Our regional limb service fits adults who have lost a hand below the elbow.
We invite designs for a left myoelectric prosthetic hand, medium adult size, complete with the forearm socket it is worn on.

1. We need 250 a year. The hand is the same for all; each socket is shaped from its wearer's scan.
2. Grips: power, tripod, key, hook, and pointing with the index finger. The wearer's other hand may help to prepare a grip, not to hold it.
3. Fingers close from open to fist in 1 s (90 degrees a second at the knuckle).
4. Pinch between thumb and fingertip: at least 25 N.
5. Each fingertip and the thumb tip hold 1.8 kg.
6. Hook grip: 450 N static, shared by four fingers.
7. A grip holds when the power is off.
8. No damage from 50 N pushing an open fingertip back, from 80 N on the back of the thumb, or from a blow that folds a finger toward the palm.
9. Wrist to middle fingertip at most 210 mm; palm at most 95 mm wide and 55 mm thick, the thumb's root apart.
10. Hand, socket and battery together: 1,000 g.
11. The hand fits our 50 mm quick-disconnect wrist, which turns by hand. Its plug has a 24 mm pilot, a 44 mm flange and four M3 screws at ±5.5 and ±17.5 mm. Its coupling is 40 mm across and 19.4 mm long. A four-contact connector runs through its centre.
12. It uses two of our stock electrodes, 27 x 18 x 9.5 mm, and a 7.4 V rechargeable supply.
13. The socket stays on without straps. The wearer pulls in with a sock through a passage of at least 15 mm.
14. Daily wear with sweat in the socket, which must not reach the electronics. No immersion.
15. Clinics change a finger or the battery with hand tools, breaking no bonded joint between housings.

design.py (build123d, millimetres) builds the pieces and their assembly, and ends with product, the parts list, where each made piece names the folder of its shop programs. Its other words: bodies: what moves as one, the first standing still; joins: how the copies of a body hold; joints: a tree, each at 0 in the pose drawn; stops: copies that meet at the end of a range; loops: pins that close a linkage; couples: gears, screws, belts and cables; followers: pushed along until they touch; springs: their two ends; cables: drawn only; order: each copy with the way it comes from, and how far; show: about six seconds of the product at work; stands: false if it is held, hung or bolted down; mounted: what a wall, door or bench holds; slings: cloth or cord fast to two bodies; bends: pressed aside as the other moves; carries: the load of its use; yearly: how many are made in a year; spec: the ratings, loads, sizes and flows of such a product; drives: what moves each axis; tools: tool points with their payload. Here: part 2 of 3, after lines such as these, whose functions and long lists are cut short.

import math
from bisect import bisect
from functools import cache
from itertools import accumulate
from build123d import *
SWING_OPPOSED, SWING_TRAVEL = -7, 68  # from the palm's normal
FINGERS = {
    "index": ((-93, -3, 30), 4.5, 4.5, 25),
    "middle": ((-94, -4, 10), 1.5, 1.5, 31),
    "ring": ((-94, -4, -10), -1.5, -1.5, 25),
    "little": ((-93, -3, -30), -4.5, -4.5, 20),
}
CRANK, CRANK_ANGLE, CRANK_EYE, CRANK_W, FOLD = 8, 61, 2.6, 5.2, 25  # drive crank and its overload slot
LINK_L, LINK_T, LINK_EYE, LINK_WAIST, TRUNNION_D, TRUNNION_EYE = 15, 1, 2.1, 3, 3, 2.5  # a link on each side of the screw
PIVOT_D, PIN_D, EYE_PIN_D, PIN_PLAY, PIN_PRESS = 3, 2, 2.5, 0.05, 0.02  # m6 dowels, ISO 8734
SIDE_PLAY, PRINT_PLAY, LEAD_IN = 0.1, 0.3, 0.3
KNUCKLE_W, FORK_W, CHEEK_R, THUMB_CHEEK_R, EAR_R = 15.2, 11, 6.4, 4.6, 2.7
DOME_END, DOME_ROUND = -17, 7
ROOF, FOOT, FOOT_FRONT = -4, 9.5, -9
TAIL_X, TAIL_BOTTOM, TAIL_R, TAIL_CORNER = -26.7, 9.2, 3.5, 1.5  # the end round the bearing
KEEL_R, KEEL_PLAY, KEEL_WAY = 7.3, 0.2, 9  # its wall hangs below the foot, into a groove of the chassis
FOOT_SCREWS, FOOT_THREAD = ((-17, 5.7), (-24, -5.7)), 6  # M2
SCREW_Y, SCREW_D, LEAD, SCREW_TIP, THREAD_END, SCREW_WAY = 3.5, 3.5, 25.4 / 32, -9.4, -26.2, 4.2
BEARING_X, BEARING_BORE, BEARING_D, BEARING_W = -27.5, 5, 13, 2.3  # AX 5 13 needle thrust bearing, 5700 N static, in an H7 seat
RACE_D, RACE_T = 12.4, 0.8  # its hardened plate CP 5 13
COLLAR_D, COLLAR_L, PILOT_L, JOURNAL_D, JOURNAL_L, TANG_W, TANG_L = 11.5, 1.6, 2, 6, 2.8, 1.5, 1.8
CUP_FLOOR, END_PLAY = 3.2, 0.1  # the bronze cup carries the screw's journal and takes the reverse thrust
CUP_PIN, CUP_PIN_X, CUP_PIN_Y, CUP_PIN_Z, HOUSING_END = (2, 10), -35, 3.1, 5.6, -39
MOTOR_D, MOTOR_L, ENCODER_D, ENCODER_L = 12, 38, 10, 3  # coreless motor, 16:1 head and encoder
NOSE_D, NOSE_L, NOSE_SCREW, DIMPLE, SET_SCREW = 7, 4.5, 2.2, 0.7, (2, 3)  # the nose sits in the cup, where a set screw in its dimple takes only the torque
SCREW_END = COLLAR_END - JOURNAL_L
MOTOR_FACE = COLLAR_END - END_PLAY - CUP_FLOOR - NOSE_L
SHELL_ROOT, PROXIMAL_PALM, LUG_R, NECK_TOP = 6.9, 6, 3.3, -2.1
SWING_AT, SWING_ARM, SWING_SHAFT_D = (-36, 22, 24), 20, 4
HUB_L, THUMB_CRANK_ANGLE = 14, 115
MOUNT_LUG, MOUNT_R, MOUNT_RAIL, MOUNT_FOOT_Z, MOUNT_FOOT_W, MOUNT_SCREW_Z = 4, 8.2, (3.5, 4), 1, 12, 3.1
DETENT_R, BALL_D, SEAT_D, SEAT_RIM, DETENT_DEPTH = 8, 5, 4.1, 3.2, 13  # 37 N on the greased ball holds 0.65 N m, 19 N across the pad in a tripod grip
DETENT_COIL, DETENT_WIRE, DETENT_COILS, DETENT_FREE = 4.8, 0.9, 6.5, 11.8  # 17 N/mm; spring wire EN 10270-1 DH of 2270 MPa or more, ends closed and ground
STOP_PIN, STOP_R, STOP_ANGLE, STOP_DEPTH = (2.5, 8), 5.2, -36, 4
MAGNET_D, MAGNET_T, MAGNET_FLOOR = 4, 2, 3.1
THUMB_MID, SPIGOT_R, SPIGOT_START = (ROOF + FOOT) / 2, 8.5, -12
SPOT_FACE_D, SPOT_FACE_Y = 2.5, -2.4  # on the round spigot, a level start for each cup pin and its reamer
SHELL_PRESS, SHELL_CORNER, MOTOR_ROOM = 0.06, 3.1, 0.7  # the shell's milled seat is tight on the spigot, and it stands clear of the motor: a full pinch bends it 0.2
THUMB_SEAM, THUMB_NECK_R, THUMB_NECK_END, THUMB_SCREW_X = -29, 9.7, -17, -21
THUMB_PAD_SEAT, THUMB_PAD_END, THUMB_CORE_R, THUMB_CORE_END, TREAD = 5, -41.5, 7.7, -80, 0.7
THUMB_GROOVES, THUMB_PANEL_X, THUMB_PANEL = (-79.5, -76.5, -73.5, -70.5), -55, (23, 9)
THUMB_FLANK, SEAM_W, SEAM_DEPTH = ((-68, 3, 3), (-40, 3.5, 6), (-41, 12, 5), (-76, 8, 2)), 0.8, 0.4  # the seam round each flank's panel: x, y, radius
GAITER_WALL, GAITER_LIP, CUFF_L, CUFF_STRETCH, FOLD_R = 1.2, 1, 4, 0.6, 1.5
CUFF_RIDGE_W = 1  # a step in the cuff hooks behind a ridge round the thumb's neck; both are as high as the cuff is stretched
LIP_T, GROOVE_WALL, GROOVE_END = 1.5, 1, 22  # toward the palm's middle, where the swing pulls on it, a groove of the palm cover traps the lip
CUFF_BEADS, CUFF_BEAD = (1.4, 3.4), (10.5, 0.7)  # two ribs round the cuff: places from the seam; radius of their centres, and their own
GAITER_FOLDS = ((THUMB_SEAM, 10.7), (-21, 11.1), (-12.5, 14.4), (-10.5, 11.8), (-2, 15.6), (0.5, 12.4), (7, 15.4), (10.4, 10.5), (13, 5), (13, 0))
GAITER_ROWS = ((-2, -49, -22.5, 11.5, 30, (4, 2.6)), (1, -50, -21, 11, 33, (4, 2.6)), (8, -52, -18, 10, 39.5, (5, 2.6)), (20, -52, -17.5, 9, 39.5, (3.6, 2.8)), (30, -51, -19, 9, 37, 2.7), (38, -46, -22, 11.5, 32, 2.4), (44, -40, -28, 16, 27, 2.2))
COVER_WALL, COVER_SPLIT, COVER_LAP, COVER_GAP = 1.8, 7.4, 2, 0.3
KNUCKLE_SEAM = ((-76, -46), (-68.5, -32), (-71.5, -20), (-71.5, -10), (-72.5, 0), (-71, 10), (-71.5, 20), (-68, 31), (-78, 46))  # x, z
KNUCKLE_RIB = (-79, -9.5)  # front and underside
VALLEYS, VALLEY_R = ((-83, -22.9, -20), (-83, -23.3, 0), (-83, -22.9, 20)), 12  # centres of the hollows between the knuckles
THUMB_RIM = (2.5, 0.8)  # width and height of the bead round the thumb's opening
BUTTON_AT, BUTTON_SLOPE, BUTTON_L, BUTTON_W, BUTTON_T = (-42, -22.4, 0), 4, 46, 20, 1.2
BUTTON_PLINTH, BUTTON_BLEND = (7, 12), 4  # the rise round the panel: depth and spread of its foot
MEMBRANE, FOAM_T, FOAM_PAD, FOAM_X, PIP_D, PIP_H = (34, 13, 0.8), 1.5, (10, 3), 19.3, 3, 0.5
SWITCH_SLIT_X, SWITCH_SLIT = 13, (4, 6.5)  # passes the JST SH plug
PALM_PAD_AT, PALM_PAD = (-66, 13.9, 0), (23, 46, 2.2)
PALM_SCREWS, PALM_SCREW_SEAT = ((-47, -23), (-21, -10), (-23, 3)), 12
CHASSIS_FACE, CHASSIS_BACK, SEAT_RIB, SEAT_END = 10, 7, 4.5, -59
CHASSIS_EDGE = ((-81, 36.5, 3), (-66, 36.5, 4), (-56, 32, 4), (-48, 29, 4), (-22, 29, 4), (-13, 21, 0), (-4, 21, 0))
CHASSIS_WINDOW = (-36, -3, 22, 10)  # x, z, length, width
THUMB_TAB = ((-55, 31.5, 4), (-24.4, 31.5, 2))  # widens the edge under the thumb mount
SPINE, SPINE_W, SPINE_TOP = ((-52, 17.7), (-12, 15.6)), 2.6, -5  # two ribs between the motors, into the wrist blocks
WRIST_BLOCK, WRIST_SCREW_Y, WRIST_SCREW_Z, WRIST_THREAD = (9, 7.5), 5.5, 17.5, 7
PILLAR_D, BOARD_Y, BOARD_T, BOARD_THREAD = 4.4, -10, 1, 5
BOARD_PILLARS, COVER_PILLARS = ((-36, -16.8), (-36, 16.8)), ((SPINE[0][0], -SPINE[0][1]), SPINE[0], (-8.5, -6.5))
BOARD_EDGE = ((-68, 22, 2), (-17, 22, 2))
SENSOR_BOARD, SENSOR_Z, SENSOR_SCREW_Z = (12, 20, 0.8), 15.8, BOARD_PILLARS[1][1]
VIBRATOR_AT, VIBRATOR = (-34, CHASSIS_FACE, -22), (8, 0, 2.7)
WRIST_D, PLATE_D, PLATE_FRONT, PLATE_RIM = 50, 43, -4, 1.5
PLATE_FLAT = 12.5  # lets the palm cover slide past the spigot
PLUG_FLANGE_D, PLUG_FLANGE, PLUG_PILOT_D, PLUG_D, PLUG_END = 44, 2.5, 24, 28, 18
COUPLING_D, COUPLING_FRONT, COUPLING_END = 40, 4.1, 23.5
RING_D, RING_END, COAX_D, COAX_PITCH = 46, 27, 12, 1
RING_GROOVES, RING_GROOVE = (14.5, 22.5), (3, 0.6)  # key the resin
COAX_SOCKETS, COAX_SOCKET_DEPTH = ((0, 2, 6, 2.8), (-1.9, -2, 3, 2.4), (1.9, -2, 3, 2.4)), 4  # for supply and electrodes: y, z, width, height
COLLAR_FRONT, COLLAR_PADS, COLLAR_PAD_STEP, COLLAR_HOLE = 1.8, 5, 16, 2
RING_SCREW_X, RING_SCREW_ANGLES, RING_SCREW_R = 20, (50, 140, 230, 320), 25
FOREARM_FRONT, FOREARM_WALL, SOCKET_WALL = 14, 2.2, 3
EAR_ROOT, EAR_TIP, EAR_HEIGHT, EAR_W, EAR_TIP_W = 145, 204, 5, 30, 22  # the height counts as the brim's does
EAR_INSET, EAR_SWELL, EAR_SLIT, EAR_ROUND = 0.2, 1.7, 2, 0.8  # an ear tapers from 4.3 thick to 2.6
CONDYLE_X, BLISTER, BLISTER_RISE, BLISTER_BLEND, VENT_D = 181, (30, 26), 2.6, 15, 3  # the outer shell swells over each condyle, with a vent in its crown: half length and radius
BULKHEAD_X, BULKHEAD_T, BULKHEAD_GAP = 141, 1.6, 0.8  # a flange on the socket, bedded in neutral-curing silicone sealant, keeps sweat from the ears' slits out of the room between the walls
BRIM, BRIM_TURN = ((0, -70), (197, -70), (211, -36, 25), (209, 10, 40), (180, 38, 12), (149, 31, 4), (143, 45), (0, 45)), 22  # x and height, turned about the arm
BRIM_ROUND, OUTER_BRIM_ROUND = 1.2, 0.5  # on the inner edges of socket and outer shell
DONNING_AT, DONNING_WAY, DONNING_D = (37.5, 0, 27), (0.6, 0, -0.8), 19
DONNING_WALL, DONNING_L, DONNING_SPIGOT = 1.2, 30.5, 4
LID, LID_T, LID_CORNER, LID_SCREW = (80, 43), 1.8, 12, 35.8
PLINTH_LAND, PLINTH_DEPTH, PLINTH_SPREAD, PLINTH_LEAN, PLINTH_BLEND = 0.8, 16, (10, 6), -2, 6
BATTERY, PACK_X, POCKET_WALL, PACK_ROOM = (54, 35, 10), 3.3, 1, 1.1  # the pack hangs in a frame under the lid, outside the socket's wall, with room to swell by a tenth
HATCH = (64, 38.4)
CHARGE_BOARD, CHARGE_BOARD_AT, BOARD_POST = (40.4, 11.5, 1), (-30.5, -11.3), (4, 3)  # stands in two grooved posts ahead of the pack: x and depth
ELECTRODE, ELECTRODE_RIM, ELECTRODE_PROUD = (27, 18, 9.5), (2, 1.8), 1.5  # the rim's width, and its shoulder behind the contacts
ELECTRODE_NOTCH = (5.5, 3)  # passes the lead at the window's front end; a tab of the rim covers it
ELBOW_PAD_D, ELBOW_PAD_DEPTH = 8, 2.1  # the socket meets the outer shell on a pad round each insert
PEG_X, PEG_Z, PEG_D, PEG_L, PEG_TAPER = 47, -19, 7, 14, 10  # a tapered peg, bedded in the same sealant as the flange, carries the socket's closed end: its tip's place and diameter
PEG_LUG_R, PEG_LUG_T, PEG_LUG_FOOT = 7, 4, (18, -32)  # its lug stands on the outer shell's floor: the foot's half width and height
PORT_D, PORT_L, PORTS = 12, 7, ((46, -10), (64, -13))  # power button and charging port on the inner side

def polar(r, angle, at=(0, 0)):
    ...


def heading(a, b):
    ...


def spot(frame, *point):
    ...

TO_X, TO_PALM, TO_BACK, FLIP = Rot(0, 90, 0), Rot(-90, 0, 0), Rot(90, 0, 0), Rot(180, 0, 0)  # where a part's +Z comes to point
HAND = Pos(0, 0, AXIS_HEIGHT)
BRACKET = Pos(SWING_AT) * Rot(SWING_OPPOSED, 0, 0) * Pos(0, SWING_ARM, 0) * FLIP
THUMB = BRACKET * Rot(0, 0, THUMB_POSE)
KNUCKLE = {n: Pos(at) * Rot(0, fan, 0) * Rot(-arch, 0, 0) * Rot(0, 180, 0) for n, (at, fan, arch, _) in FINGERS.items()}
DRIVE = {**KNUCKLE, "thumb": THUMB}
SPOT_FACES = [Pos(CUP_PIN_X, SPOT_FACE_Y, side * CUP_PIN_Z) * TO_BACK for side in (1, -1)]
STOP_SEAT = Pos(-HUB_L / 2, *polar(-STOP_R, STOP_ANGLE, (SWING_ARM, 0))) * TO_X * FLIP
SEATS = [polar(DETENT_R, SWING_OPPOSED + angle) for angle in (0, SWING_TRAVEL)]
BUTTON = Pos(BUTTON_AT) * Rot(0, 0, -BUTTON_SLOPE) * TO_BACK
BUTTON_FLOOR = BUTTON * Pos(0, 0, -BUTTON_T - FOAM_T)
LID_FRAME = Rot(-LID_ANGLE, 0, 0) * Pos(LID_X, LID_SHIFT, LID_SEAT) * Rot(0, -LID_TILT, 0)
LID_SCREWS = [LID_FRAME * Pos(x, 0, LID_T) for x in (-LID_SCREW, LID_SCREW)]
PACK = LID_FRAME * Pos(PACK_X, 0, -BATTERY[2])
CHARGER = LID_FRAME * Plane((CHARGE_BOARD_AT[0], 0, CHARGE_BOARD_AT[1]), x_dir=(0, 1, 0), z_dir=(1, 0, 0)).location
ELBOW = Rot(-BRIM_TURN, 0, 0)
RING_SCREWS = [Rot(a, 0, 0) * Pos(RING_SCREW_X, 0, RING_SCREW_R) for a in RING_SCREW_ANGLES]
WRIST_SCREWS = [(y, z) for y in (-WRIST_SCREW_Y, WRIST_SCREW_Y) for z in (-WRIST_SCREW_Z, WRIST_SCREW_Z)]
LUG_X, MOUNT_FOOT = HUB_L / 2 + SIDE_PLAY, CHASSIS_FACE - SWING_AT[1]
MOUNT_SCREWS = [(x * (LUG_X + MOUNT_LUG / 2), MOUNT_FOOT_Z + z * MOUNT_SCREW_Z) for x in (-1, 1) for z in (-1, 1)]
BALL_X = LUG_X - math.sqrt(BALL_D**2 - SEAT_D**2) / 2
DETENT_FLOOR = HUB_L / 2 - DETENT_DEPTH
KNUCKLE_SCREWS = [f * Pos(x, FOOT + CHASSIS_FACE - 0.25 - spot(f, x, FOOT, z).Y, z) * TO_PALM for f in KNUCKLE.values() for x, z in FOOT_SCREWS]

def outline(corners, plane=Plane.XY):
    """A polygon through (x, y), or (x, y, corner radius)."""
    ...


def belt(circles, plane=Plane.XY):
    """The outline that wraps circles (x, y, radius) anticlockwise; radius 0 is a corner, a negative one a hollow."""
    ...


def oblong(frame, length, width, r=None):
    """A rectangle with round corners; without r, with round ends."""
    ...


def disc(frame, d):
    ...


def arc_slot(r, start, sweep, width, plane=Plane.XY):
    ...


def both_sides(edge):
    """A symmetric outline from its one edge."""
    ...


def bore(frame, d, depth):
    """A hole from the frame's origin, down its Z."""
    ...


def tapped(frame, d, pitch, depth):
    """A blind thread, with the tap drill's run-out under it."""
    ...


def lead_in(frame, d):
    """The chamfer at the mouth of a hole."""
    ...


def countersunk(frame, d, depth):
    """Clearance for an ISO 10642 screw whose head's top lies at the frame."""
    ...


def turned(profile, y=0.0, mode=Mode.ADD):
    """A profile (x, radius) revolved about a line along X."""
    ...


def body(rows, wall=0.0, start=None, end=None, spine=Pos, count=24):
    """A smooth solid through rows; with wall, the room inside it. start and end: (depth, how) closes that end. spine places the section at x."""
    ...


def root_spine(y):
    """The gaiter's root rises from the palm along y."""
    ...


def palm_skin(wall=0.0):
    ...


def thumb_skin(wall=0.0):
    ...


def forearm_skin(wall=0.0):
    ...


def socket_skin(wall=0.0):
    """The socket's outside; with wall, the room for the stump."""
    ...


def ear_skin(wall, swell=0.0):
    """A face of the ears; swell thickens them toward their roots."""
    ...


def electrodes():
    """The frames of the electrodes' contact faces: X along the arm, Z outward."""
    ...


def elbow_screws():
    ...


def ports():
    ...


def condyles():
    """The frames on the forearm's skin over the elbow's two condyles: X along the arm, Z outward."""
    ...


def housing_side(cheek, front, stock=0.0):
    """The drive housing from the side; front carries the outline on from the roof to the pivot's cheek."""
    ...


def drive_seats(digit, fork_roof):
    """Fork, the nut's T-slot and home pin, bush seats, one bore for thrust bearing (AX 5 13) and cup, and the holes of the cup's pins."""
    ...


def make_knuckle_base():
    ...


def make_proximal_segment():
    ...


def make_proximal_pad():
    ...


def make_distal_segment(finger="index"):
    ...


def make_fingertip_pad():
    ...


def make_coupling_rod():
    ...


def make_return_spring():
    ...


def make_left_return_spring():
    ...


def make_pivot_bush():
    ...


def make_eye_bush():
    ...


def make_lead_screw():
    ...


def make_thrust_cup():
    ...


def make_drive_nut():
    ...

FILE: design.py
def link_side():
    waist = [(x, side * (LINK_WAIST / 2 + 3), -3) for side in (-1, 1) for x in (3.6, LINK_L - 3)[::-side]]
    return belt([(0, 0, TRUNNION_EYE), *waist[:2], (LINK_L, 0, LINK_EYE), *waist[2:]])


def make_drive_link():
    with BuildPart() as p:
        extrude(link_side(), LINK_T / 2, both=True)
        Hole(TRUNNION_D / 2)
        with Locations((LINK_L, 0)):
            Hole((PIN_D - PIN_PRESS) / 2)
    return p.part


def make_gearmotor():  # the maker supplies the tang and the nose's dimple to order, with the lead on the dimple's side
    r, nose, tip, cap = MOTOR_D / 2, (NOSE_D - PIN_PRESS) / 2, NOSE_L - END_PLAY, ENCODER_L - MOTOR_L
    with BuildPart() as p:
        turned([(-MOTOR_L, 0), (0, 0), (0, 1.52), (tip, 1.52), (tip, nose - LEAD_IN), (tip - LEAD_IN, nose), (0, nose), (0, r), (cap, r), (cap, ENCODER_D / 2), (-MOTOR_L, ENCODER_D / 2)])
        bore(Pos(NOSE_SCREW, -NOSE_D / 2) * TO_BACK, SET_SCREW[0] + PIN_PLAY, DIMPLE)
    return p.part


def make_gearmotor_shaft():
    root, half = SCREW_END - MOTOR_FACE - 0.3, (TANG_W - SIDE_PLAY) / 2
    with BuildPart() as p:
        extrude(disc(Plane.YZ.offset(0.1), 3), root + TANG_L - 0.1)
        flank = [(0, 2, 0), (root, 2, 0), (root, half, 0), (root + TANG_L - LEAD_IN, half, 0), (root + TANG_L, half - LEAD_IN, 0)]
        extrude(outline(both_sides(flank), Plane.XZ), 2, both=True, mode=Mode.INTERSECT)
    return p.part


# ======== Thumb
def swing_lug(side, rounds):
    """One of the two lugs that carry the swing shaft, with the threads in its foot."""
    foot = [(MOUNT_FOOT, MOUNT_FOOT_Z + z * MOUNT_FOOT_W / 2, 0) for z in (1, -1)]
    extrude(belt([*rounds, *foot], Plane.YZ.offset(side * LUG_X)), side * MOUNT_LUG)
    mouth = Pos(side * LUG_X, 0) * Rot(0, -90 * side, 0)
    bore(mouth, SWING_SHAFT_D - PIN_PRESS, MOUNT_LUG)
    lead_in(mouth, SWING_SHAFT_D)
    for x, z in MOUNT_SCREWS:
        if x * side > 0:
            tapped(Pos(x, MOUNT_FOOT, z) * TO_BACK, 2, 0.4, FOOT_THREAD)


def make_thumb_mount():
    width, height = MOUNT_RAIL
    with BuildPart() as p:
        swing_lug(-1, [(0, 0, MOUNT_R)])
        with Locations((0, MOUNT_FOOT + height / 2, MOUNT_FOOT_Z + (MOUNT_FOOT_W - width) / 2)):  # the rail spaces the detent plate
            Box(2 * LUG_X, height, width)
        extrude(arc_slot(STOP_R, SWING_OPPOSED + STOP_ANGLE, SWING_TRAVEL, STOP_PIN[0] + 2 * PIN_PLAY, Plane.YZ.offset(-LUG_X)), -MOUNT_LUG, mode=Mode.SUBTRACT)
    return p.part


def make_detent_plate():
    with BuildPart() as p:
        swing_lug(1, [(*seat, SEAT_RIM) for seat in SEATS])
        for seat in SEATS:
            bore(Pos(LUG_X + MOUNT_LUG, *seat) * TO_X, SEAT_D, MOUNT_LUG)
    return p.part


def bracket_notch():
    """Where the links swing beside the bracket's crank."""
    crank = polar(CRANK, THUMB_CRANK_ANGLE)
    return belt([(*crank, 2.5), (*polar(12, 185, crank), 2.5), (*polar(12, 245, crank), 2.5)])


def make_thumb_bracket():
    r, half, crank = FORK_W / 2 - SIDE_PLAY, HUB_L / 2, polar(CRANK, THUMB_CRANK_ANGLE)
    with BuildPart() as p:
        extrude(belt([(SWING_ARM, 0, r), (-5, r, 0), (-5, -r, 0)], Plane.YZ), half, both=True)
        extrude(belt([(0, 0, LUG_R), (half, 8.2, 0), (half + 1, 30, 0), (-half - 1, 30, 0), (-half, 11, 0), (*crank, CRANK_EYE + 0.2)]), r, both=True, mode=Mode.INTERSECT)
        for side in (-1, 1):
            extrude(Pos(0, 0, side * CRANK_W / 2) * bracket_notch(), r, dir=(0, 0, side), mode=Mode.SUBTRACT)
        Hole((PIVOT_D - PIN_PRESS) / 2)
        with Locations(crank):
            Hole((PIN_D + PIN_PLAY) / 2)
        bore(Pos(half, SWING_ARM) * TO_X, SWING_SHAFT_D + PIN_PLAY, HUB_L)
        lead_in(Pos(-half, SWING_ARM) * TO_X * FLIP, SWING_SHAFT_D)
        bore(Pos(half, SWING_ARM - DETENT_R) * TO_X, BALL_D + 0.1, DETENT_DEPTH)
        bore(STOP_SEAT, STOP_PIN[0] - PIN_PRESS, STOP_DEPTH)
        bore(STOP_SEAT, STOP_PIN[0] - 0.2, STOP_DEPTH + 0.7)
        bore(Pos(0, SWING_ARM + r) * TO_PALM, MAGNET_D + 0.1, r - MAGNET_FLOOR)
    return p.part


def make_thumb_body():
    with BuildPart() as p:
        extrude(housing_side(THUMB_CHEEK_R, [(FOOT_FRONT, ROOF, 0)]), KNUCKLE_W / 2, both=True)
        extrude(outline([(HOUSING_END, FOOT), (TAIL_X, FOOT), (TAIL_X, 12), (HOUSING_END, 12)]), KNUCKLE_W / 2, both=True)
        turned([(HOUSING_END, SPIGOT_R), (SPIGOT_START, SPIGOT_R), (SPIGOT_START, 12), (HOUSING_END, 12)], THUMB_MID, Mode.SUBTRACT)
        drive_seats("thumb", -CHEEK_R - 1)
        for frame in SPOT_FACES:
            extrude(disc(frame, SPOT_FACE_D), SPOT_FACE_Y - ROOF, mode=Mode.SUBTRACT)
        bore(Pos(THUMB_SCREW_X, THUMB_MID, KNUCKLE_W / 2), 2, KNUCKLE_W / 2)
    return p.part


def thumb_pad_room():
    """What the thumb pad may fill: all beyond its seat, but the tube round the motor."""
    with BuildPart() as p:
        extrude(outline([(-95, THUMB_PAD_SEAT), (THUMB_PAD_END - 4, THUMB_PAD_SEAT, 5), (THUMB_PAD_END + 3, 18), (-95, 18)]), 14, both=True)
        turned([(THUMB_CORE_END, 0), (0, 0), (0, THUMB_CORE_R), (THUMB_CORE_END, THUMB_CORE_R, 2.5)], SCREW_Y, Mode.SUBTRACT)
    return p.part


def shell_seat():
    """The seat on the thumb body's spigot: tight on its round, and clocked by its flats."""
    with BuildSketch() as s:
        Circle(SPIGOT_R - SHELL_PRESS / 2)
        Rectangle(20, KNUCKLE_W + SIDE_PLAY, mode=Mode.INTERSECT)
        fillet([v for v in s.vertices() if abs(v.Y) > 1], SHELL_CORNER)
    return Plane.YZ.offset(HOUSING_END) * Pos(THUMB_MID, 0) * s.sketch


def make_thumb_shell():
    motor_end = MOTOR_FACE - MOTOR_L - MOTOR_ROOM
    with BuildPart() as seam:
        extrude(belt(THUMB_FLANK), 12, both=True)
        extrude(belt([(x, y, r - SEAM_W) for x, y, r in THUMB_FLANK]), 12, both=True, mode=Mode.SUBTRACT)
        add(thumb_skin(SEAM_DEPTH), mode=Mode.SUBTRACT)
    with BuildPart() as p:
        add(thumb_skin())
        add(seam.part, mode=Mode.SUBTRACT)
        extrude(disc(Pos(THUMB_SEAM, THUMB_MID) * TO_X, 2 * THUMB_NECK_R), THUMB_NECK_END - THUMB_SEAM)
        extrude(disc(Pos(THUMB_SEAM + CUFF_L, THUMB_MID) * TO_X, 2 * (THUMB_NECK_R + CUFF_STRETCH)), CUFF_RIDGE_W)
        add(thumb_pad_room(), mode=Mode.SUBTRACT)
        extrude(shell_seat(), THUMB_NECK_END - HOUSING_END, mode=Mode.SUBTRACT)
        turned([(THUMB_NECK_END - 1.3, 0), (THUMB_NECK_END, 0), (THUMB_NECK_END, SPIGOT_R + LEAD_IN), (THUMB_NECK_END - 1.3, SPIGOT_R + LEAD_IN - 1.3)], THUMB_MID, Mode.SUBTRACT)
        for d, end in ((MOTOR_D, motor_end + ENCODER_L), (ENCODER_D, motor_end)):
            bore(Pos(HOUSING_END, SCREW_Y) * TO_X, d + 2 * MOTOR_ROOM, HOUSING_END - end)
        extrude(outline([(motor_end + 1, 0), (motor_end + 1, -2), (motor_end + 3, -3.6), (-68, -5.2), (HOUSING_END, -5.2), (HOUSING_END, 0)]), 1.6, both=True, mode=Mode.SUBTRACT)  # way for the lead
        countersunk(Pos(THUMB_SCREW_X, THUMB_MID, THUMB_NECK_R), 2, 3)
    return p.part


def thumb_tread():
    """The grooves across the thumb's tip, and those round and along its grip panel."""
    length, width = THUMB_PANEL
    face = Pos(THUMB_PANEL_X, 16) * TO_BACK
    with BuildPart() as p:
        extrude(oblong(face, length, width), 8)
        extrude(oblong(face, length - 2, width - 2), 8, mode=Mode.SUBTRACT)
        for z in (-1.3, 1.3):
            extrude(oblong(face * Pos(0, z), length - 6, 0.9), 8)
        with Locations(*[(x, 12) for x in THUMB_GROOVES]):
            Box(1.4, 8, 20)
        add(thumb_skin(TREAD), mode=Mode.SUBTRACT)
    return p.part


def make_thumb_pad():
    with BuildPart() as p:
        add(thumb_skin())
        add(thumb_pad_room(), mode=Mode.INTERSECT)
        add(thumb_tread(), mode=Mode.SUBTRACT)
    return p.part


def gaiter_root(wall=0.0):
    return body(GAITER_ROWS, wall, spine=root_spine, count=16)


def gaiter_hem():
    """All that lies under the gaiter's sloping hem; along the groove it follows the palm cover."""
    with BuildPart() as p:
        add(palm_skin(COVER_WALL + SIDE_PLAY + LIP_T))
        split(bisect_by=Plane.XY.offset(GROOVE_END + PRINT_PLAY), keep=Keep.BOTTOM)
        extrude(outline([(10.5, -12), (10.5, 32.2), (9, 32.2), (0, 38), (0, 62), (-20, 62), (-20, -12)], Plane.YZ.offset(SWING_AT[0])), 60, both=True)
    return p.part


def gaiter_form(wall=0.0):
    """The gaiter as a solid; with wall, the room inside it."""
    folds = []
    for before, corner, after in zip(GAITER_FOLDS, GAITER_FOLDS[1:], GAITER_FOLDS[2:]):
        turn = heading(corner, after) - heading(before, corner)
        folds.append((*polar(wall / math.cos(math.radians(turn / 2)), heading(before, corner) + turn / 2 - 90, corner), FOLD_R + math.copysign(wall, turn)))
    cuff = [(THUMB_SEAM - 1, 0), *((THUMB_SEAM + x, THUMB_NECK_R - CUFF_STRETCH) for x in (-1, CUFF_L)), (THUMB_SEAM + CUFF_L, THUMB_NECK_R)] if wall else [(THUMB_SEAM, 0), GAITER_FOLDS[0]]
    axis = THUMB * Pos(0, THUMB_MID)
    with BuildPart() as p:
        revolve(axis * outline([*cuff, *folds, (GAITER_FOLDS[-1][0] - wall, 0)]), Axis(axis * TO_X))
        add(gaiter_root(wall))
    return p.part


def gaiter_outside():
    with BuildPart() as lip:
        add(gaiter_root(-GAITER_LIP))
        add(palm_skin(COVER_WALL + SIDE_PLAY), mode=Mode.INTERSECT)
    with BuildPart() as p:
        add(gaiter_form())
        add(lip.part)
        with Locations(*[THUMB * Pos(THUMB_SEAM + x, THUMB_MID) * TO_X for x in CUFF_BEADS]):
            Torus(*CUFF_BEAD)
    return p.part


def make_thumb_gaiter():  # 30 Shore A, so that its root stretches through the swing with about 3 N
    with BuildPart() as p:
        add(gaiter_outside())
        add(gaiter_form(GAITER_WALL), mode=Mode.SUBTRACT)
        add(gaiter_hem(), mode=Mode.SUBTRACT)
    return p.part


# ======== Palm
def seat_sides(finger):
    """A knuckle base sits between ribs; the two outer seats are open outward."""
    half = KNUCKLE_W / 2 + SIDE_PLAY
    return -half - 6 * (finger == "index"), half + 6 * (finger == "little")


def keel_way(finger):
    """The floor of the groove under a knuckle base's keel."""
    front, rear = TAIL_X + 0.6, HOUSING_END - 0.6
    x, y, z = spot(KNUCKLE[finger], (front + rear) / 2, SCREW_Y)
    return oblong(Pos(x, round(y + KEEL_R + KEEL_PLAY, 1), z) * Rot(0, FINGERS[finger][1], 0) * TO_BACK, front - rear, KEEL_WAY, 1.6)


def spine_plan(side):
    """One rib with its two pillars and its wrist block, blended for the cutter."""
    (front, z0), (rear, z1) = SPINE
    half, block = SPINE_W / 2, PLATE_FRONT - WRIST_BLOCK[0]
    inner, outer = CHASSIS_EDGE[-1][1] - WRIST_BLOCK[1], CHASSIS_EDGE[-1][1]
    corners = [(front, z0 - half), (block - 4, z1 - half + 0.25, 6), (block, inner), (PLATE_FRONT, inner), (PLATE_FRONT, outer), (block, outer), (block, z1 + half, 2.1), (front, z0 + half)]
    with BuildSketch(Plane.XZ.offset(-CHASSIS_BACK)) as s:
        add(outline([(x, side * z, *r) for x, z, *r in corners[::side]]))
        for x, z in (SPINE[0], BOARD_PILLARS[1]):
            with Locations((x, side * z)):
                Circle(PILLAR_D / 2)
            fillet([v for v in s.vertices() if abs(math.dist((v.X, v.Y), (x, side * z)) - PILLAR_D / 2) < 0.01 and abs(v.Y - side * z) > 0.5], 2.1)
    return s.sketch


def make_palm_chassis():
    face = Plane.XZ.offset(-CHASSIS_FACE)
    with BuildPart() as p:
        thumb_side = (*CHASSIS_EDGE[:2], *THUMB_TAB, *CHASSIS_EDGE[-2:])
        extrude(outline([*((x, -z, r) for x, z, r in CHASSIS_EDGE), *thumb_side[::-1]], face), CHASSIS_FACE - SEAT_RIB)
        extrude(outline([(SEAT_END, -40), (0, -40), (0, 40), (SEAT_END, 40)], Plane.XZ.offset(-CHASSIS_BACK)), 5, mode=Mode.SUBTRACT)
        for n, frame in KNUCKLE.items():
            a, b = seat_sides(n)
            lean = 6 * math.tan(math.radians(FINGERS[n][2]))
            extrude(frame * outline([(FOOT, a), (FOOT, b), (FOOT - 6, b + lean), (FOOT - 6, a + lean)], Plane.YZ), MOTOR_FACE - 1, mode=Mode.SUBTRACT)
            extrude(keel_way(n), 3, mode=Mode.SUBTRACT)
        for z in (-1, 1):
            extrude(spine_plan(z), CHASSIS_BACK - SPINE_TOP, dir=(0, -1, 0))
            with Locations((PLATE_FRONT - WRIST_BLOCK[0] / 2, 0, z * (CHASSIS_EDGE[-1][1] - WRIST_BLOCK[1] / 2))):
                Box(WRIST_BLOCK[0], 2 * (WRIST_SCREW_Y + 3.5), WRIST_BLOCK[1])
        for x, z in (*BOARD_PILLARS, *COVER_PILLARS):
            extrude(disc(Pos(x, CHASSIS_BACK, z) * TO_BACK, PILLAR_D), CHASSIS_BACK - BOARD_Y)
        x, z, length, width = CHASSIS_WINDOW
        extrude(oblong(Pos(x, CHASSIS_FACE, z) * TO_BACK, length, width, 2.5), CHASSIS_FACE - CHASSIS_BACK, mode=Mode.SUBTRACT)
        for x, z in COVER_PILLARS:
            bore(Pos(x, BOARD_Y, z) * TO_BACK, 2.2, CHASSIS_FACE - BOARD_Y)
        for x, z in BOARD_PILLARS:
            tapped(Pos(x, BOARD_Y, z) * TO_BACK, 2, 0.4, BOARD_THREAD)
        tapped(Pos(SWING_AT[0], CHASSIS_FACE, SENSOR_SCREW_Z) * TO_PALM, 2, 0.4, BOARD_THREAD)
        for x, z in PALM_SCREWS:
            bore(Pos(x, CHASSIS_FACE, z) * TO_PALM, 2, CHASSIS_FACE - CHASSIS_BACK)
        for y, z in WRIST_SCREWS:
            tapped(Pos(PLATE_FRONT, y, z) * TO_X, 3, 0.5, WRIST_THREAD)
        for frame in KNUCKLE_SCREWS:
            countersunk(frame, 2, 6)
        for x, z in MOUNT_SCREWS:
            countersunk(Pos(SWING_AT[0] + x, CHASSIS_BACK, SWING_AT[2] + z) * TO_BACK, 2, 4)
    return p.part


def make_control_board():
    with BuildPart() as p:
        extrude(outline(both_sides(BOARD_EDGE)), BOARD_T)
        with Locations(*BOARD_PILLARS, *COVER_PILLARS[:2]):
            Hole(1.1)
    return p.part


def make_charge_board():
    return make_slab(*CHARGE_BOARD, 1)


def make_thumb_sensor_board():
    with BuildPart() as p:
        extrude(oblong(Pos(), *SENSOR_BOARD[:2], 1), SENSOR_BOARD[2])
        with Locations((0, SENSOR_Z - SENSOR_SCREW_Z)):
            Hole(1.1)
    return p.part


@cache
def palm_shell():
    with BuildPart() as p:
        add(palm_skin())
        add(palm_skin(COVER_WALL), mode=Mode.SUBTRACT)
    return p.part


def knuckle_zone():
    """What belongs to the knuckle cover: all ahead of the wavy seam, with a lap of half the wall."""
    def ahead(shift):
        with BuildSketch(Plane.XZ) as s:
            with BuildLine():
                seam = Spline(*[(x - shift, z) for x, z in KNUCKLE_SEAM])
                Polyline(seam @ 1, (-100, KNUCKLE_SEAM[-1][1]), (-100, KNUCKLE_SEAM[0][1]), seam @ 0)
            make_face()
        return s.sketch
    with BuildPart() as p:
        extrude(ahead(0), 30, both=True)
        add(palm_skin(COVER_WALL / 2), mode=Mode.SUBTRACT)
        extrude(ahead(COVER_LAP), 30, both=True)
    return p.part


def cover_boss_feet():
    """Where the back cover's bosses end: two on the board, one on its own pillar."""
    return [Pos(x, BOARD_Y - BOARD_T * (k < 2), z) * TO_PALM for k, (x, z) in enumerate(COVER_PILLARS)]

def make_back_cover():
    with BuildPart() as inside:
        for foot in cover_boss_feet():
            extrude(disc(foot, 5.4), -16)
        extrude(oblong(BUTTON, BUTTON_L + 3.2, BUTTON_W + 3.2), -BUTTON_T - FOAM_T - 1.4)
        add(palm_skin(COVER_WALL / 2), mode=Mode.INTERSECT)
    with BuildPart() as rim:
        add(gaiter_root(-THUMB_RIM[0]))
        add(palm_skin(-THUMB_RIM[1]), mode=Mode.INTERSECT)
        add(palm_skin(COVER_WALL / 2), mode=Mode.SUBTRACT)
    with BuildPart() as p:
        add(palm_skin())
        depth, spread = BUTTON_PLINTH
        loft([oblong(BUTTON * Pos(0, 0, -depth), BUTTON_L + 2 * spread, BUTTON_W + 2 * spread), oblong(BUTTON, BUTTON_L + 2.4, BUTTON_W + 2.4)])
        fillet(p.edges(Select.NEW), BUTTON_BLEND)
        add(palm_skin(COVER_WALL), mode=Mode.SUBTRACT)
        add(rim.part)
        add(inside.part)
        split(bisect_by=Plane.XZ.offset(-COVER_SPLIT))
        add(knuckle_zone(), mode=Mode.SUBTRACT)
        add(gaiter_root(), mode=Mode.SUBTRACT)
        add(knuckle_ways(), mode=Mode.SUBTRACT)
        extrude(oblong(BUTTON * Pos(0, 0, 2), BUTTON_L + 2 * PRINT_PLAY, BUTTON_W + 2 * PRINT_PLAY), -2 - BUTTON_T - FOAM_T, mode=Mode.SUBTRACT)
        extrude(oblong(BUTTON * Pos(SWITCH_SLIT_X, 0), *SWITCH_SLIT, 0.5), -5, mode=Mode.SUBTRACT)
        for foot in cover_boss_feet():
            bore(foot, 3, 6)
    return p.part


@cache
def knuckle_ways():
    """The room that the four domes take in the covers."""
    r, end = KNUCKLE_W / 2 + COVER_GAP, DOME_END - COVER_GAP
    with BuildPart() as one:
        revolve(outline([(end, 0), (10, 0), (10, r), (end, r, DOME_ROUND + COVER_GAP)], Plane.XZ.offset(-ROOF)), Axis((0, ROOF, 0), (1, 0, 0)), 180)
        extrude(outline([(ROOF, -r), (14, -r - 1.2), (14, r + 1.2), (ROOF, r)], Plane.YZ.offset(10)), -24)
    with BuildPart() as p:
        with Locations(*KNUCKLE.values()):
            add(one.part)
    return p.part


def make_knuckle_cover():
    with BuildPart() as rib:  # behind the domes
        extrude(disc(Plane.YZ.offset(KNUCKLE_RIB[0]), 100), 12)
        split(bisect_by=Plane.XZ.offset(-KNUCKLE_RIB[1]))
        add(palm_skin(COVER_WALL * 0.75), mode=Mode.INTERSECT)
    with BuildPart() as p:
        add(palm_shell())
        add(rib.part)
        split(bisect_by=Plane.XZ.offset(-COVER_SPLIT))
        add(knuckle_zone(), mode=Mode.INTERSECT)
        add(knuckle_ways(), mode=Mode.SUBTRACT)
        with Locations(*VALLEYS):
            Sphere(VALLEY_R, mode=Mode.SUBTRACT)
    return p.part


def gaiter_trough():
    """Hangs under the palm cover's edge round the gaiter's lip, and rises behind the gaiter's wall, so that the lip can't slip inward."""
    outer, inner, floor = -GAITER_LIP - SIDE_PLAY, GAITER_WALL + SIDE_PLAY, COVER_WALL + LIP_T + 2 * SIDE_PLAY
    with BuildPart() as groove:
        add(gaiter_root(outer))
        add([gaiter_root(inner), palm_skin(floor)], mode=Mode.SUBTRACT)
    with BuildPart() as p:
        add(gaiter_root(outer - GROOVE_WALL))
        add(palm_skin(PRINT_PLAY), mode=Mode.INTERSECT)
        add([gaiter_root(inner + GROOVE_WALL), palm_skin(floor + GROOVE_WALL)], mode=Mode.SUBTRACT)
        split(bisect_by=Plane.XY.offset(GROOVE_END), keep=Keep.BOTTOM)
        add(groove.part, mode=Mode.SUBTRACT)
        x, z = COVER_PILLARS[1]
        bore(Pos(x, CHASSIS_FACE, z) * TO_BACK, 4.4, 2.5)  # clears the cover screw's head
    return p.part


def make_palm_cover():
    pad = Pos(PALM_PAD_AT) * TO_PALM
    with BuildPart() as inside:
        for x, z in PALM_SCREWS:
            extrude(disc(Pos(x, CHASSIS_FACE, z) * TO_PALM, 6.6), 16)
        extrude(oblong(pad * Pos(0, 0, -1.4), PALM_PAD[0] + 3, PALM_PAD[1] + 3, 7.5), 6)
        add(palm_skin(COVER_WALL / 2), mode=Mode.INTERSECT)
    with BuildPart() as p:
        add(palm_shell())
        split(bisect_by=Plane.XZ.offset(-COVER_SPLIT - COVER_GAP), keep=Keep.BOTTOM)
        add(inside.part)
        add(gaiter_root(), mode=Mode.SUBTRACT)
        extrude(oblong(Pos(SWING_AT) * Pos(-1.5, 0), 2 * (LUG_X + MOUNT_LUG) + 6, 40, 1), 20, mode=Mode.SUBTRACT)  # the notch passes the thumb mount
        add(gaiter_trough())
        extrude(oblong(pad, PALM_PAD[0] + 0.4, PALM_PAD[1] + 0.4, 6.2), 6, mode=Mode.SUBTRACT)
        for x, z in PALM_SCREWS:
            bore(Pos(x, 30, z) * TO_PALM, 4.2, 30 - PALM_SCREW_SEAT)
            bore(Pos(x, 30, z) * TO_PALM, 2.4, 30 - CHASSIS_FACE)
    return p.part


def make_palm_pad():
    length, width, thick = PALM_PAD
    with BuildPart() as p:
        extrude(oblong(Pos(), length, width, 6), thick)
        fillet(p.edges().group_by(Axis.Z)[-1], 1)
        for x in (-6, -2, 2, 6):
            extrude(oblong(Pos(x, 0, thick) * Rot(0, 0, 90), width - 10, 1.5), -0.6, mode=Mode.SUBTRACT)
    return p.part


def make_button_panel():
    with BuildPart() as p:
        with BuildSketch(Plane.YZ):
            with BuildLine():
                edge = BUTTON_W / 2 + 1
                ThreePointArc((-edge, BUTTON_T - 0.2), (0, BUTTON_T + 0.6), (edge, BUTTON_T - 0.2))
                Polyline((edge, BUTTON_T - 0.2), (edge, 0), (-edge, 0), (-edge, BUTTON_T - 0.2))
            make_face()
        extrude(amount=BUTTON_L, both=True)
        extrude(oblong(Pos(), BUTTON_L, BUTTON_W), 3, mode=Mode.INTERSECT)
        extrude(disc(Pos(), PIP_D), -PIP_H)
    return p.part


def make_button_pad():
    return make_slab(*FOAM_PAD, FOAM_T)


# ======== Wrist
def make_wrist_plate():
    rim, r = WRIST_D / 2, PLATE_D / 2
    with BuildPart() as p:
        turned([(PLATE_FRONT, COAX_D / 2), (0, COAX_D / 2), (0, PLUG_PILOT_D / 2), (PLATE_RIM, PLUG_PILOT_D / 2), (PLATE_RIM, rim - 0.3), (PLATE_RIM - 0.3, rim), (0, rim), (0, r),
                (PLATE_FRONT + 0.5, r), (PLATE_FRONT, r - 0.5)])
        extrude(outline([(PLATE_FRONT, PLATE_FLAT), (0, PLATE_FLAT), (0, rim), (PLATE_FRONT, rim)]), rim, both=True, mode=Mode.SUBTRACT)
        for y, z in WRIST_SCREWS:
            bore(Pos(PLATE_RIM, y, z) * TO_X, 3.4, PLATE_RIM - PLATE_FRONT)
    return p.part


def make_disconnect_plug():
    face, pilot = PLATE_RIM + PLUG_FLANGE, PLUG_PILOT_D / 2 - 0.04
    with BuildPart() as p:
        turned([(0.5, 9), (PLUG_END, 9), (PLUG_END, PLUG_D / 2 - 1), (PLUG_END - 1, PLUG_D / 2), (face, PLUG_D / 2), (face, PLUG_FLANGE_D / 2), (PLATE_RIM, PLUG_FLANGE_D / 2), (PLATE_RIM, pilot), (0.5, pilot)])
        for y, z in WRIST_SCREWS:
            countersunk(Pos(face, y, z) * TO_X, 3, 4)
    return p.part


def make_disconnect_coupling():
    r, hole = COUPLING_D / 2 - 0.03, PLUG_D / 2 + 0.03
    with BuildPart() as p:
        turned([(COUPLING_FRONT, hole), (PLUG_END + 0.1, hole), (PLUG_END + 0.1, 9), (COUPLING_END, 9), (COUPLING_END, r - 0.8), (COUPLING_END - 0.8, r), (COUPLING_FRONT, r)])
        for frame in RING_SCREWS:
            bore(frame, 3, 10.6)
    return p.part


def make_coaxial_socket():
    r = COAX_D / 2
    with BuildPart() as p:
        turned([(PLATE_FRONT - 1, 0), (1, 0), (1, 2.53), (16, 2.53), (16, r + 1.5), (0, r + 1.5), (0, r), (PLATE_FRONT - 1, r)])
    return p.part


def make_coaxial_plug():
    r = COAX_D / 2
    with BuildPart() as p:
        turned([(1.5, 0), (RING_END + 1, 0), (RING_END + 1, r), (COUPLING_END, r), (COUPLING_END, r + 1.5), (16.5, r + 1.5), (16.5, 2.5), (1.5, 2.5, 1)])
        for y, z, width, height in COAX_SOCKETS:  # two round corners key each plug
            corners = [(y - width / 2, z - height / 2), (y + width / 2, z - height / 2), (y + width / 2, z + height / 2, 1), (y - width / 2, z + height / 2, 1)]
            extrude(outline(corners, Plane.YZ.offset(RING_END + 1)), -COAX_SOCKET_DEPTH, mode=Mode.SUBTRACT)
    return p.part


def make_lamination_ring():
    r, seat = RING_D / 2, COUPLING_D / 2
    with BuildPart() as p:
        turned([(COUPLING_FRONT, seat + 0.5), (COUPLING_FRONT + 0.5, seat), (COUPLING_END, seat), (COUPLING_END, COAX_D / 2), (RING_END, COAX_D / 2), (RING_END, r - 0.5), (RING_END - 0.5, r),
                (COUPLING_FRONT + 0.5, r), (COUPLING_FRONT, r - 0.5)])
        width, depth = RING_GROOVE
        for x in RING_GROOVES:
            turned([(x, r - depth), (x + width, r - depth), (x + width, r), (x, r)], mode=Mode.SUBTRACT)
        for frame in RING_SCREWS:
            bore(frame, 3.4, 7)
    return p.part


def make_wrist_collar():
    r, middle = WRIST_D / 2, (COLLAR_FRONT + FOREARM_FRONT) / 2
    with BuildPart() as p:
        turned([(COLLAR_FRONT, (RING_D + PRINT_PLAY) / 2), (FOREARM_FRONT, (RING_D + PRINT_PLAY) / 2), (FOREARM_FRONT, r, 0.6), (COLLAR_FRONT, r, 0.6)])
        for centre in (90, 270):  # grip pads, at the back and at the palm side
            for k in range(COLLAR_PADS):
                pad = Rot(centre + (k - COLLAR_PADS // 2) * COLLAR_PAD_STEP, 0, 0) * Pos(middle, 0, r)
                loft([oblong(pad * Pos(0, 0, -0.5), 9.4, 6, 1.8), oblong(pad * Pos(0, 0, 0.8), 8, 4.6, 1.2)])
        bore(Rot(RING_SCREW_ANGLES[0], 0, 0) * Pos(middle, 0, r + 1), COLLAR_HOLE, 4)
    return p.part


# ======== Forearm
def trim_brim():
    """The brim: ears over the condyles, and room for the upper arm between them."""
    extrude(ELBOW * outline(BRIM, Plane.XZ), 70, both=True, mode=Mode.INTERSECT)


DONNING = Plane(DONNING_AT, z_dir=DONNING_WAY).location
PEG = Pos(PEG_X, 0, PEG_Z) * TO_X


def blisters(wall=0.0):
    """The swellings over the condyles; with wall, the room inside them."""
    length, r = BLISTER
    with BuildSketch() as half:
        Ellipse(length - wall, r - wall)
        split(bisect_by=Plane.XZ)
    with BuildPart() as p:
        for frame in condyles():
            centre = frame * Pos(0, 0, BLISTER_RISE - r)
            revolve(centre * TO_BACK * half.sketch, Axis(centre * TO_X))
    return p.part


def plinth(wall=0.0):
    """The rise under the battery's lid, before its top is cut flat; with wall, the room inside it."""
    def level(depth):
        k = depth / PLINTH_DEPTH
        x, y = (PLINTH_LAND + spread * k - wall * math.hypot(1, spread / PLINTH_DEPTH) for spread in PLINTH_SPREAD)
        return oblong(LID_FRAME * Pos(0, PLINTH_LEAN * k, -depth), LID[0] + 2 * x, LID[1] + 2 * y, LID_CORNER + x)
    with BuildPart() as p:
        loft([level(wall or -6), level(PLINTH_DEPTH + wall)])
    return p.part


def make_outer_forearm():
    width, height, thick = CHARGE_BOARD
    board = LID_FRAME * Pos(CHARGE_BOARD_AT[0] + thick / 2, 0, CHARGE_BOARD_AT[1] - height / 2)
    with BuildPart() as cuff:
        extrude(disc(Plane.YZ.offset(FOREARM_FRONT), 60), RING_END - FOREARM_FRONT)
        add(forearm_skin(FOREARM_WALL * 0.7), mode=Mode.INTERSECT)
    with BuildPart() as lug:
        foot = [(side * PEG_LUG_FOOT[0], PEG_LUG_FOOT[1], 0) for side in (-1, 1)]
        extrude(belt([(0, PEG_Z, PEG_LUG_R), *foot], Plane.YZ.offset(PEG_X)), PEG_LUG_T)
        add(forearm_skin(FOREARM_WALL * 0.7), mode=Mode.INTERSECT)
        extrude(disc(PEG, PEG_D + PRINT_PLAY), PEG_LUG_T, taper=-PEG_TAPER, mode=Mode.SUBTRACT)
    with BuildPart() as p:
        add(forearm_skin())
        for form, blend in ((plinth, PLINTH_BLEND), (blisters, BLISTER_BLEND)):
            add(form())
            fillet(p.edges(Select.NEW), blend)
        for form in (forearm_skin, plinth, blisters):
            add(form(FOREARM_WALL), mode=Mode.SUBTRACT)
        add(cuff.part)
        add(lug.part)
        trim_brim()
        fillet(min(skin_edges(p, forearm_skin(FOREARM_WALL), BULKHEAD_X), key=lambda edge: edge.center().X), OUTER_BRIM_ROUND)  # runs on round the brim
        extrude(oblong(LID_FRAME, LID[0] + 20, LID[1] + 20, LID_CORNER), 8, mode=Mode.SUBTRACT)
        extrude(oblong(LID_FRAME, *LID, LID_CORNER), -FOREARM_WALL)
        for frame in LID_SCREWS:
            extrude(disc(frame * Pos(0, 0, -LID_T), 7), -5.5)
        for side in (-1, 1):
            extrude(oblong(board * Pos(0, side * width / 2, -1.2), *BOARD_POST, 0.5), height / 2 - CHARGE_BOARD_AT[1])
        extrude(oblong(LID_FRAME * Pos(0, 0, -8), *HATCH, 1), 16, mode=Mode.SUBTRACT)
        extrude(oblong(board, thick + PRINT_PLAY, width + PRINT_PLAY, 0.2), 30, mode=Mode.SUBTRACT)
        for frame in condyles():
            bore(frame * Pos(0, 0, BLISTER_RISE + 1), VENT_D, FOREARM_WALL + 2)
        bore(Pos(RING_END + 1, 0) * TO_X, RING_D + PRINT_PLAY, 20)
        extrude(disc(DONNING, DONNING_D + PRINT_PLAY), 16, both=True, mode=Mode.SUBTRACT)
        for frame in ports():
            extrude(disc(frame, PORT_D + 5), -4)
            bore(frame * Pos(0, 0, 2), PORT_D + 4, 2)
            bore(frame, PORT_D + PRINT_PLAY, 5)
        for frame in RING_SCREWS:
            countersunk(frame, 3, 4)
        for frame in elbow_screws():
            bore(frame * Pos(0, 0, 2), 6.4, 2)
            bore(frame, 3.4, 4)
        for frame in LID_SCREWS:
            bore(frame, 3, 9)
    return p.part


def make_battery_lid():
    length, width, _ = (size + 2 * PRINT_PLAY for size in BATTERY)
    (board_x, board_z), (board_w, board_h, board_t) = CHARGE_BOARD_AT, CHARGE_BOARD
    with BuildPart() as p:
        extrude(oblong(Pos(), *LID, LID_CORNER), LID_T)
        fillet(p.edges().group_by(Axis.Z)[-1], 1)
        extrude(oblong(Pos(PACK_X + POCKET_WALL / 2, 0), length + POCKET_WALL, width + 2 * POCKET_WALL, 0.8), 1 - BATTERY[2])
        extrude(oblong(Pos(PACK_X - 1, 0), length + 2, width, 0.3), -BATTERY[2], mode=Mode.SUBTRACT)  # open toward the wrist
        for side in (-1, 1):  # two pegs keep the charge board down in its grooves
            extrude(oblong(Pos(board_x + board_t, side * (HATCH[1] / 2 - 1.2)), 3, 1.6, 0.5), board_z + board_h / 2 + PRINT_PLAY)
        for x in (-LID_SCREW, LID_SCREW):
            countersunk(Pos(x, 0, LID_T), 2, 4)
    return p.part


def electrode_rim(frame, grow=0.0):
    """The outline of an electrode's rubber rim, with its tab under the lead."""
    (length, width, _), rim, (notch, notch_w) = ELECTRODE, ELECTRODE_RIM[0] + grow, ELECTRODE_NOTCH
    with BuildSketch() as s:
        add(oblong(Pos(), length + 2 * rim, width + 2 * rim, 3 + rim))
        add(oblong(Pos(-length / 2, 0), 2 * (notch + rim), notch_w + 2 * rim))
    return frame * s.sketch


def ear_side(root):
    """An ear, seen along the elbow's axis."""
    half, tip = EAR_W / 2, (EAR_TIP - EAR_TIP_W / 2, EAR_HEIGHT, EAR_TIP_W / 2)
    return ELBOW * belt([(root, EAR_HEIGHT - half, 0), tip, (root, EAR_HEIGHT + half, 0)], Plane.XZ)


def ear_window():
    """The gap in the socket's rim in which an ear flexes; its round corners open it toward the brim."""
    root, neck, wing, r = EAR_W / 2 + EAR_SLIT, EAR_TIP_W / 2 + EAR_SLIT, EAR_TIP - EAR_TIP_W / 2, 0.8 * EAR_SLIT
    corners = [(EAR_ROOT, -root, r), (EAR_TIP - 2, -neck, 10), (EAR_TIP + 14, -neck - 14), (EAR_TIP + 14, 36), (wing - 4, 36), (wing, neck, 6), (EAR_ROOT, root, r)]
    return ELBOW * Pos(0, 0, EAR_HEIGHT) * outline(corners, Plane.XZ)


def skin_edges(part, skin, beyond):
    """The edges where the trimmed faces beyond an x meet the given inner skin."""
    inside = Compound(skin.faces().filter_by(GeomType.BSPLINE))
    trimmed = [face for face in part.faces() if face.geom_type != GeomType.BSPLINE and face.center().X > beyond]
    return [edge for face in trimmed for edge in face.edges() if inside.distance_to(edge @ 0.5) < 0.01]


def make_inner_socket():
    (length, width, _), (_, shoulder), (notch, notch_w) = ELECTRODE, ELECTRODE_RIM, ELECTRODE_NOTCH
    with BuildPart() as ears:
        add(ear_skin(EAR_INSET, EAR_SWELL))
        add(ear_skin(SOCKET_WALL - EAR_INSET), mode=Mode.SUBTRACT)
        extrude(ear_side(BULKHEAD_X + BULKHEAD_T / 2), 70, both=True, mode=Mode.INTERSECT)
        fillet(skin_edges(ears, ear_skin(SOCKET_WALL - EAR_INSET), EAR_ROOT), EAR_ROUND)
    with BuildPart() as p:
        extrude(disc(Plane.YZ.offset(BULKHEAD_X), 100), BULKHEAD_T)
        add(forearm_skin(FOREARM_WALL + BULKHEAD_GAP), mode=Mode.INTERSECT)
        add(socket_skin())
        extrude(oblong(PACK * Pos(0, 0, -PACK_ROOM), BATTERY[0] + 4, BATTERY[1], 2), 3, mode=Mode.SUBTRACT)  # a flat on the outside only
        for frame in elbow_screws():
            extrude(disc(frame * Pos(0, 0, -ELBOW_PAD_DEPTH), ELBOW_PAD_D), -3)
        for frame in electrodes():
            extrude(electrode_rim(frame * Pos(0, 0, -2), 1), 2 + shoulder + 1.5)
        extrude(disc(DONNING * Pos(0, 0, DONNING_L - DONNING_SPIGOT), DONNING_D + 3.5), 15)
        extrude(disc(PEG, PEG_D), PEG_L, taper=-PEG_TAPER)
        add(socket_skin(SOCKET_WALL), mode=Mode.SUBTRACT)
        trim_brim()
        extrude(ear_window(), 70, both=True, mode=Mode.SUBTRACT)
        fillet(skin_edges(p, socket_skin(SOCKET_WALL), EAR_ROOT - 1), BRIM_ROUND)
        add(ears.part)
        for frame in electrodes():
            extrude(oblong(frame, length + 2 * PRINT_PLAY, width + 2 * PRINT_PLAY, 3 + PRINT_PLAY), 8, mode=Mode.SUBTRACT)
            extrude(oblong(frame * Pos(-length / 2, 0), 2 * notch, notch_w), 8, mode=Mode.SUBTRACT)
            extrude(electrode_rim(frame * Pos(0, 0, shoulder)), -8, mode=Mode.SUBTRACT)
        extrude(disc(DONNING, DONNING_D + PRINT_PLAY), DONNING_L, mode=Mode.SUBTRACT)
        extrude(disc(DONNING, DONNING_D - 2 * DONNING_WALL), DONNING_L + 14, mode=Mode.SUBTRACT)
        for frame in elbow_screws():
            bore(frame, 4, 5.5)
    return p.part


def make_donning_tube():
    end = DONNING * Pos(0, 0, DONNING_L)
    with BuildPart() as p:
        extrude(disc(end, DONNING_D), -DONNING_L - 14)
        bore(end, DONNING_D - 2 * DONNING_WALL, DONNING_L + 14)
        add(forearm_skin(1), mode=Mode.INTERSECT)
    return p.part


# ======== Standard and bought parts
def make_slab(length, width, thick, r=None):
    with BuildPart() as p:
        extrude(oblong(Pos(), length, width, r), thick)
    return p.part


def make_electrode():
    (length, width, thick), (_, shoulder) = ELECTRODE, ELECTRODE_RIM
    with BuildPart() as p:
        extrude(oblong(Pos(0, 0, 0.6), length, width, 3), thick - 0.6)
        extrude(electrode_rim(Pos(0, 0, 0.6)), shoulder - 0.6)
        for x in (-9, 0, 9):  # titanium contacts
            extrude(oblong(Pos(x, 0), 5, 12, 1.5), 0.6)
    return p.part


def make_port(cap):
    """A flanged panel unit, with a raised button or a sunk contact face."""
    with BuildPart() as p:
        extrude(disc(Pos(), PORT_D), -PORT_L)
        extrude(disc(Pos(), PORT_D + 3), 1.2)
        extrude(disc(Pos(0, 0, 1.2), PORT_D - 3), cap, mode=Mode.ADD if cap > 0 else Mode.SUBTRACT)
    return p.part


def make_tube(outer, inner, length):
    with BuildPart() as p:
        extrude(disc(Pos(), outer), length)
        if inner:
            Hole(inner / 2)
    return p.part


def make_dowel(d, length):
    with BuildPart() as p:
        extrude(disc(Pos(), d), length)
        chamfer(p.edges().filter_by(GeomType.CIRCLE), d / 10)
    return p.part


def make_insert(d, length):
    with BuildPart() as p:
        extrude(disc(Pos(), d + 1), -length)
        Hole(d / 2)
    return p.part


def make_screw(kind, d, length):
    r = d / 2
    head = {"cap": [(r, 0), (0.95 * d, 0), (0.95 * d, d, 0.2), (0, d)], "countersunk": [(r, -0.62 * d), (1.12 * d, 0), (0, 0)],
            "button": [(r, 0), (0.95 * d, 0), (0.9 * d, 0.55 * d, 0.45 * d), (0, 0.55 * d)], "set": [(r, 0), (0, 0)]}[kind]
    with BuildPart() as p:
        revolve(outline([(0, -length), (0.76 * r, -length), (r, 0.12 * d - length), *head], Plane.XZ), Axis.Z)
        with BuildSketch(Plane.XY.offset(head[-1][1])):
            RegularPolygon((0.26 if kind == "set" else 0.38) * d, 6)
        extrude(amount=-0.42 * d, mode=Mode.SUBTRACT)
    return p.part


def make_ball():
    with BuildPart() as p:
        Sphere(BALL_D / 2)
    return p.part


# ======== Assembly
FINGER_FRAMES, DRIVE_FRAMES = list(KNUCKLE.values()), list(DRIVE.values())
BOARD = Pos(0, BOARD_Y, 0) * TO_BACK
SENSOR = Pos(SWING_AT[0], CHASSIS_FACE, SENSOR_Z) * TO_PALM
DETENT = BRACKET * Pos(0, SWING_ARM - DETENT_R) * TO_X
DETENT_FITTED = BALL_X - math.sqrt(BALL_D**2 - (DETENT_COIL - 2 * DETENT_WIRE) ** 2) / 2 - DETENT_FLOOR

if __name__ == "__main__":
    knuckle, proximal, distal, rod, spring = make_knuckle_base(), make_proximal_segment(), make_distal_segment(), make_coupling_rod(), make_return_spring()
    tip_pad, proximal_pad, bush, eye_bush, left_spring = make_fingertip_pad(), make_proximal_pad(), make_pivot_bush(), make_eye_bush(), make_left_return_spring()
    screw, nut, link, motor, shaft = make_lead_screw(), make_drive_nut(), make_drive_link(), make_gearmotor(), make_gearmotor_shaft()
    housing_washer, shaft_washer = make_tube(BEARING_D, BEARING_BORE + 0.2, BEARING_W), make_tube(RACE_D, BEARING_BORE, RACE_T)  # the first holds the needles
    dowel = {size: make_dowel(*size) for size in ((3, 16), (3, 12), (EYE_PIN_D, 12), (2, 14), (2, 10), (4, 22), STOP_PIN)}
    sunk = {size: make_screw("countersunk", *size) for size in ((2, 5), (2, 8), (3, 10), (3, 12))}
    cap = {size: make_screw("cap", *size) for size in ((2, 4), (2, 5), (2, 25))}
    elbow_screw, small_insert, large_insert = make_screw("button", 3, 5), make_insert(2, 4), make_insert(3, 3)
    electrode, set_screw, cup, button_pad = make_electrode(), make_screw("set", *SET_SCREW), make_thrust_cup(), make_button_pad()
    assembly = Compound(children=[
        HAND * make_outer_forearm(),  # Outer forearm-1
        HAND * make_inner_socket(),  # Inner socket-1
        HAND * make_donning_tube(),  # Donning tube-1
        HAND * LID_FRAME * make_battery_lid(),  # Battery lid-1
        HAND * PACK * make_slab(*BATTERY, 2),  # Battery-1
        HAND * CHARGER * make_charge_board(),  # Charge board-1
        HAND * ports()[0] * make_port(0.8),  # Power button-1
        HAND * ports()[1] * make_port(-1),  # Charging port-1
        *[HAND * f * electrode for f in electrodes()],  # Electrode
        *[HAND * f * elbow_screw for f in elbow_screws()[:2]],  # Ear screw
        *[HAND * f * elbow_screw for f in elbow_screws()[2:]],  # Socket screw
        *[HAND * f * Pos(0, 0, -ELBOW_PAD_DEPTH) * large_insert for f in elbow_screws()],  # Socket insert
        *[HAND * f * sunk[2, 5] for f in LID_SCREWS],  # Lid screw
        *[HAND * f * Pos(0, 0, -LID_T) * small_insert for f in LID_SCREWS],  # Lid insert
        HAND * make_lamination_ring(),  # Lamination ring-1
        HAND * make_wrist_collar(),  # Wrist collar-1
        *[HAND * f * sunk[3, 10] for f in RING_SCREWS],  # Ring screw
        HAND * make_disconnect_coupling(),  # Disconnect coupling-1
        HAND * make_coaxial_plug(),  # Coaxial plug-1
        HAND * make_disconnect_plug(),  # Disconnect plug-1
        HAND * make_coaxial_socket(),  # Coaxial socket-1
        HAND * make_wrist_plate(),  # Wrist plate-1
        *[HAND * Pos(PLATE_RIM + PLUG_FLANGE, y, z) * TO_X * sunk[3, 12] for y, z in WRIST_SCREWS],  # Wrist screw
        HAND * make_palm_chassis(),  # Palm chassis-1
        HAND * BOARD * make_control_board(),  # Control board-1
        *[HAND * BOARD * Pos(x, z, BOARD_T) * cap[2, 5] for x, z in BOARD_PILLARS],  # Board screw
        HAND * SENSOR * make_thumb_sensor_board(),  # Thumb sensor board-1
        HAND * SENSOR * Pos(0, SENSOR_Z - SENSOR_SCREW_Z, SENSOR_BOARD[2]) * cap[2, 4],  # Sensor screw-1
        HAND * Pos(VIBRATOR_AT) * TO_PALM * make_tube(*VIBRATOR),  # Vibrator-1
        HAND * make_back_cover(),  # Back cover-1
        HAND * make_knuckle_cover(),  # Knuckle cover-1
        HAND * BUTTON * Pos(0, 0, -BUTTON_T) * make_button_panel(),  # Button panel-1
        *[HAND * BUTTON_FLOOR * Pos(x, 0) * Rot(0, 0, 90) * button_pad for x in (-FOAM_X, FOAM_X)],  # Button pad
        HAND * BUTTON_FLOOR * make_slab(*MEMBRANE),  # Membrane switch-1
        *[HAND * f * small_insert for f in cover_boss_feet()],  # Cover insert
        *[HAND * Pos(x, CHASSIS_FACE, z) * TO_PALM * cap[2, 25] for x, z in COVER_PILLARS],  # Cover screw
        HAND * make_palm_cover(),  # Palm cover-1
        HAND * Pos(PALM_PAD_AT) * TO_PALM * make_palm_pad(),  # Palm pad-1
        *[HAND * Pos(x, PALM_SCREW_SEAT, z) * TO_PALM * cap[2, 5] for x, z in PALM_SCREWS],  # Palm screw
        *[HAND * f * knuckle for f in FINGER_FRAMES],  # Knuckle base
        *[HAND * f * sunk[2, 8] for f in KNUCKLE_SCREWS],  # Knuckle screw
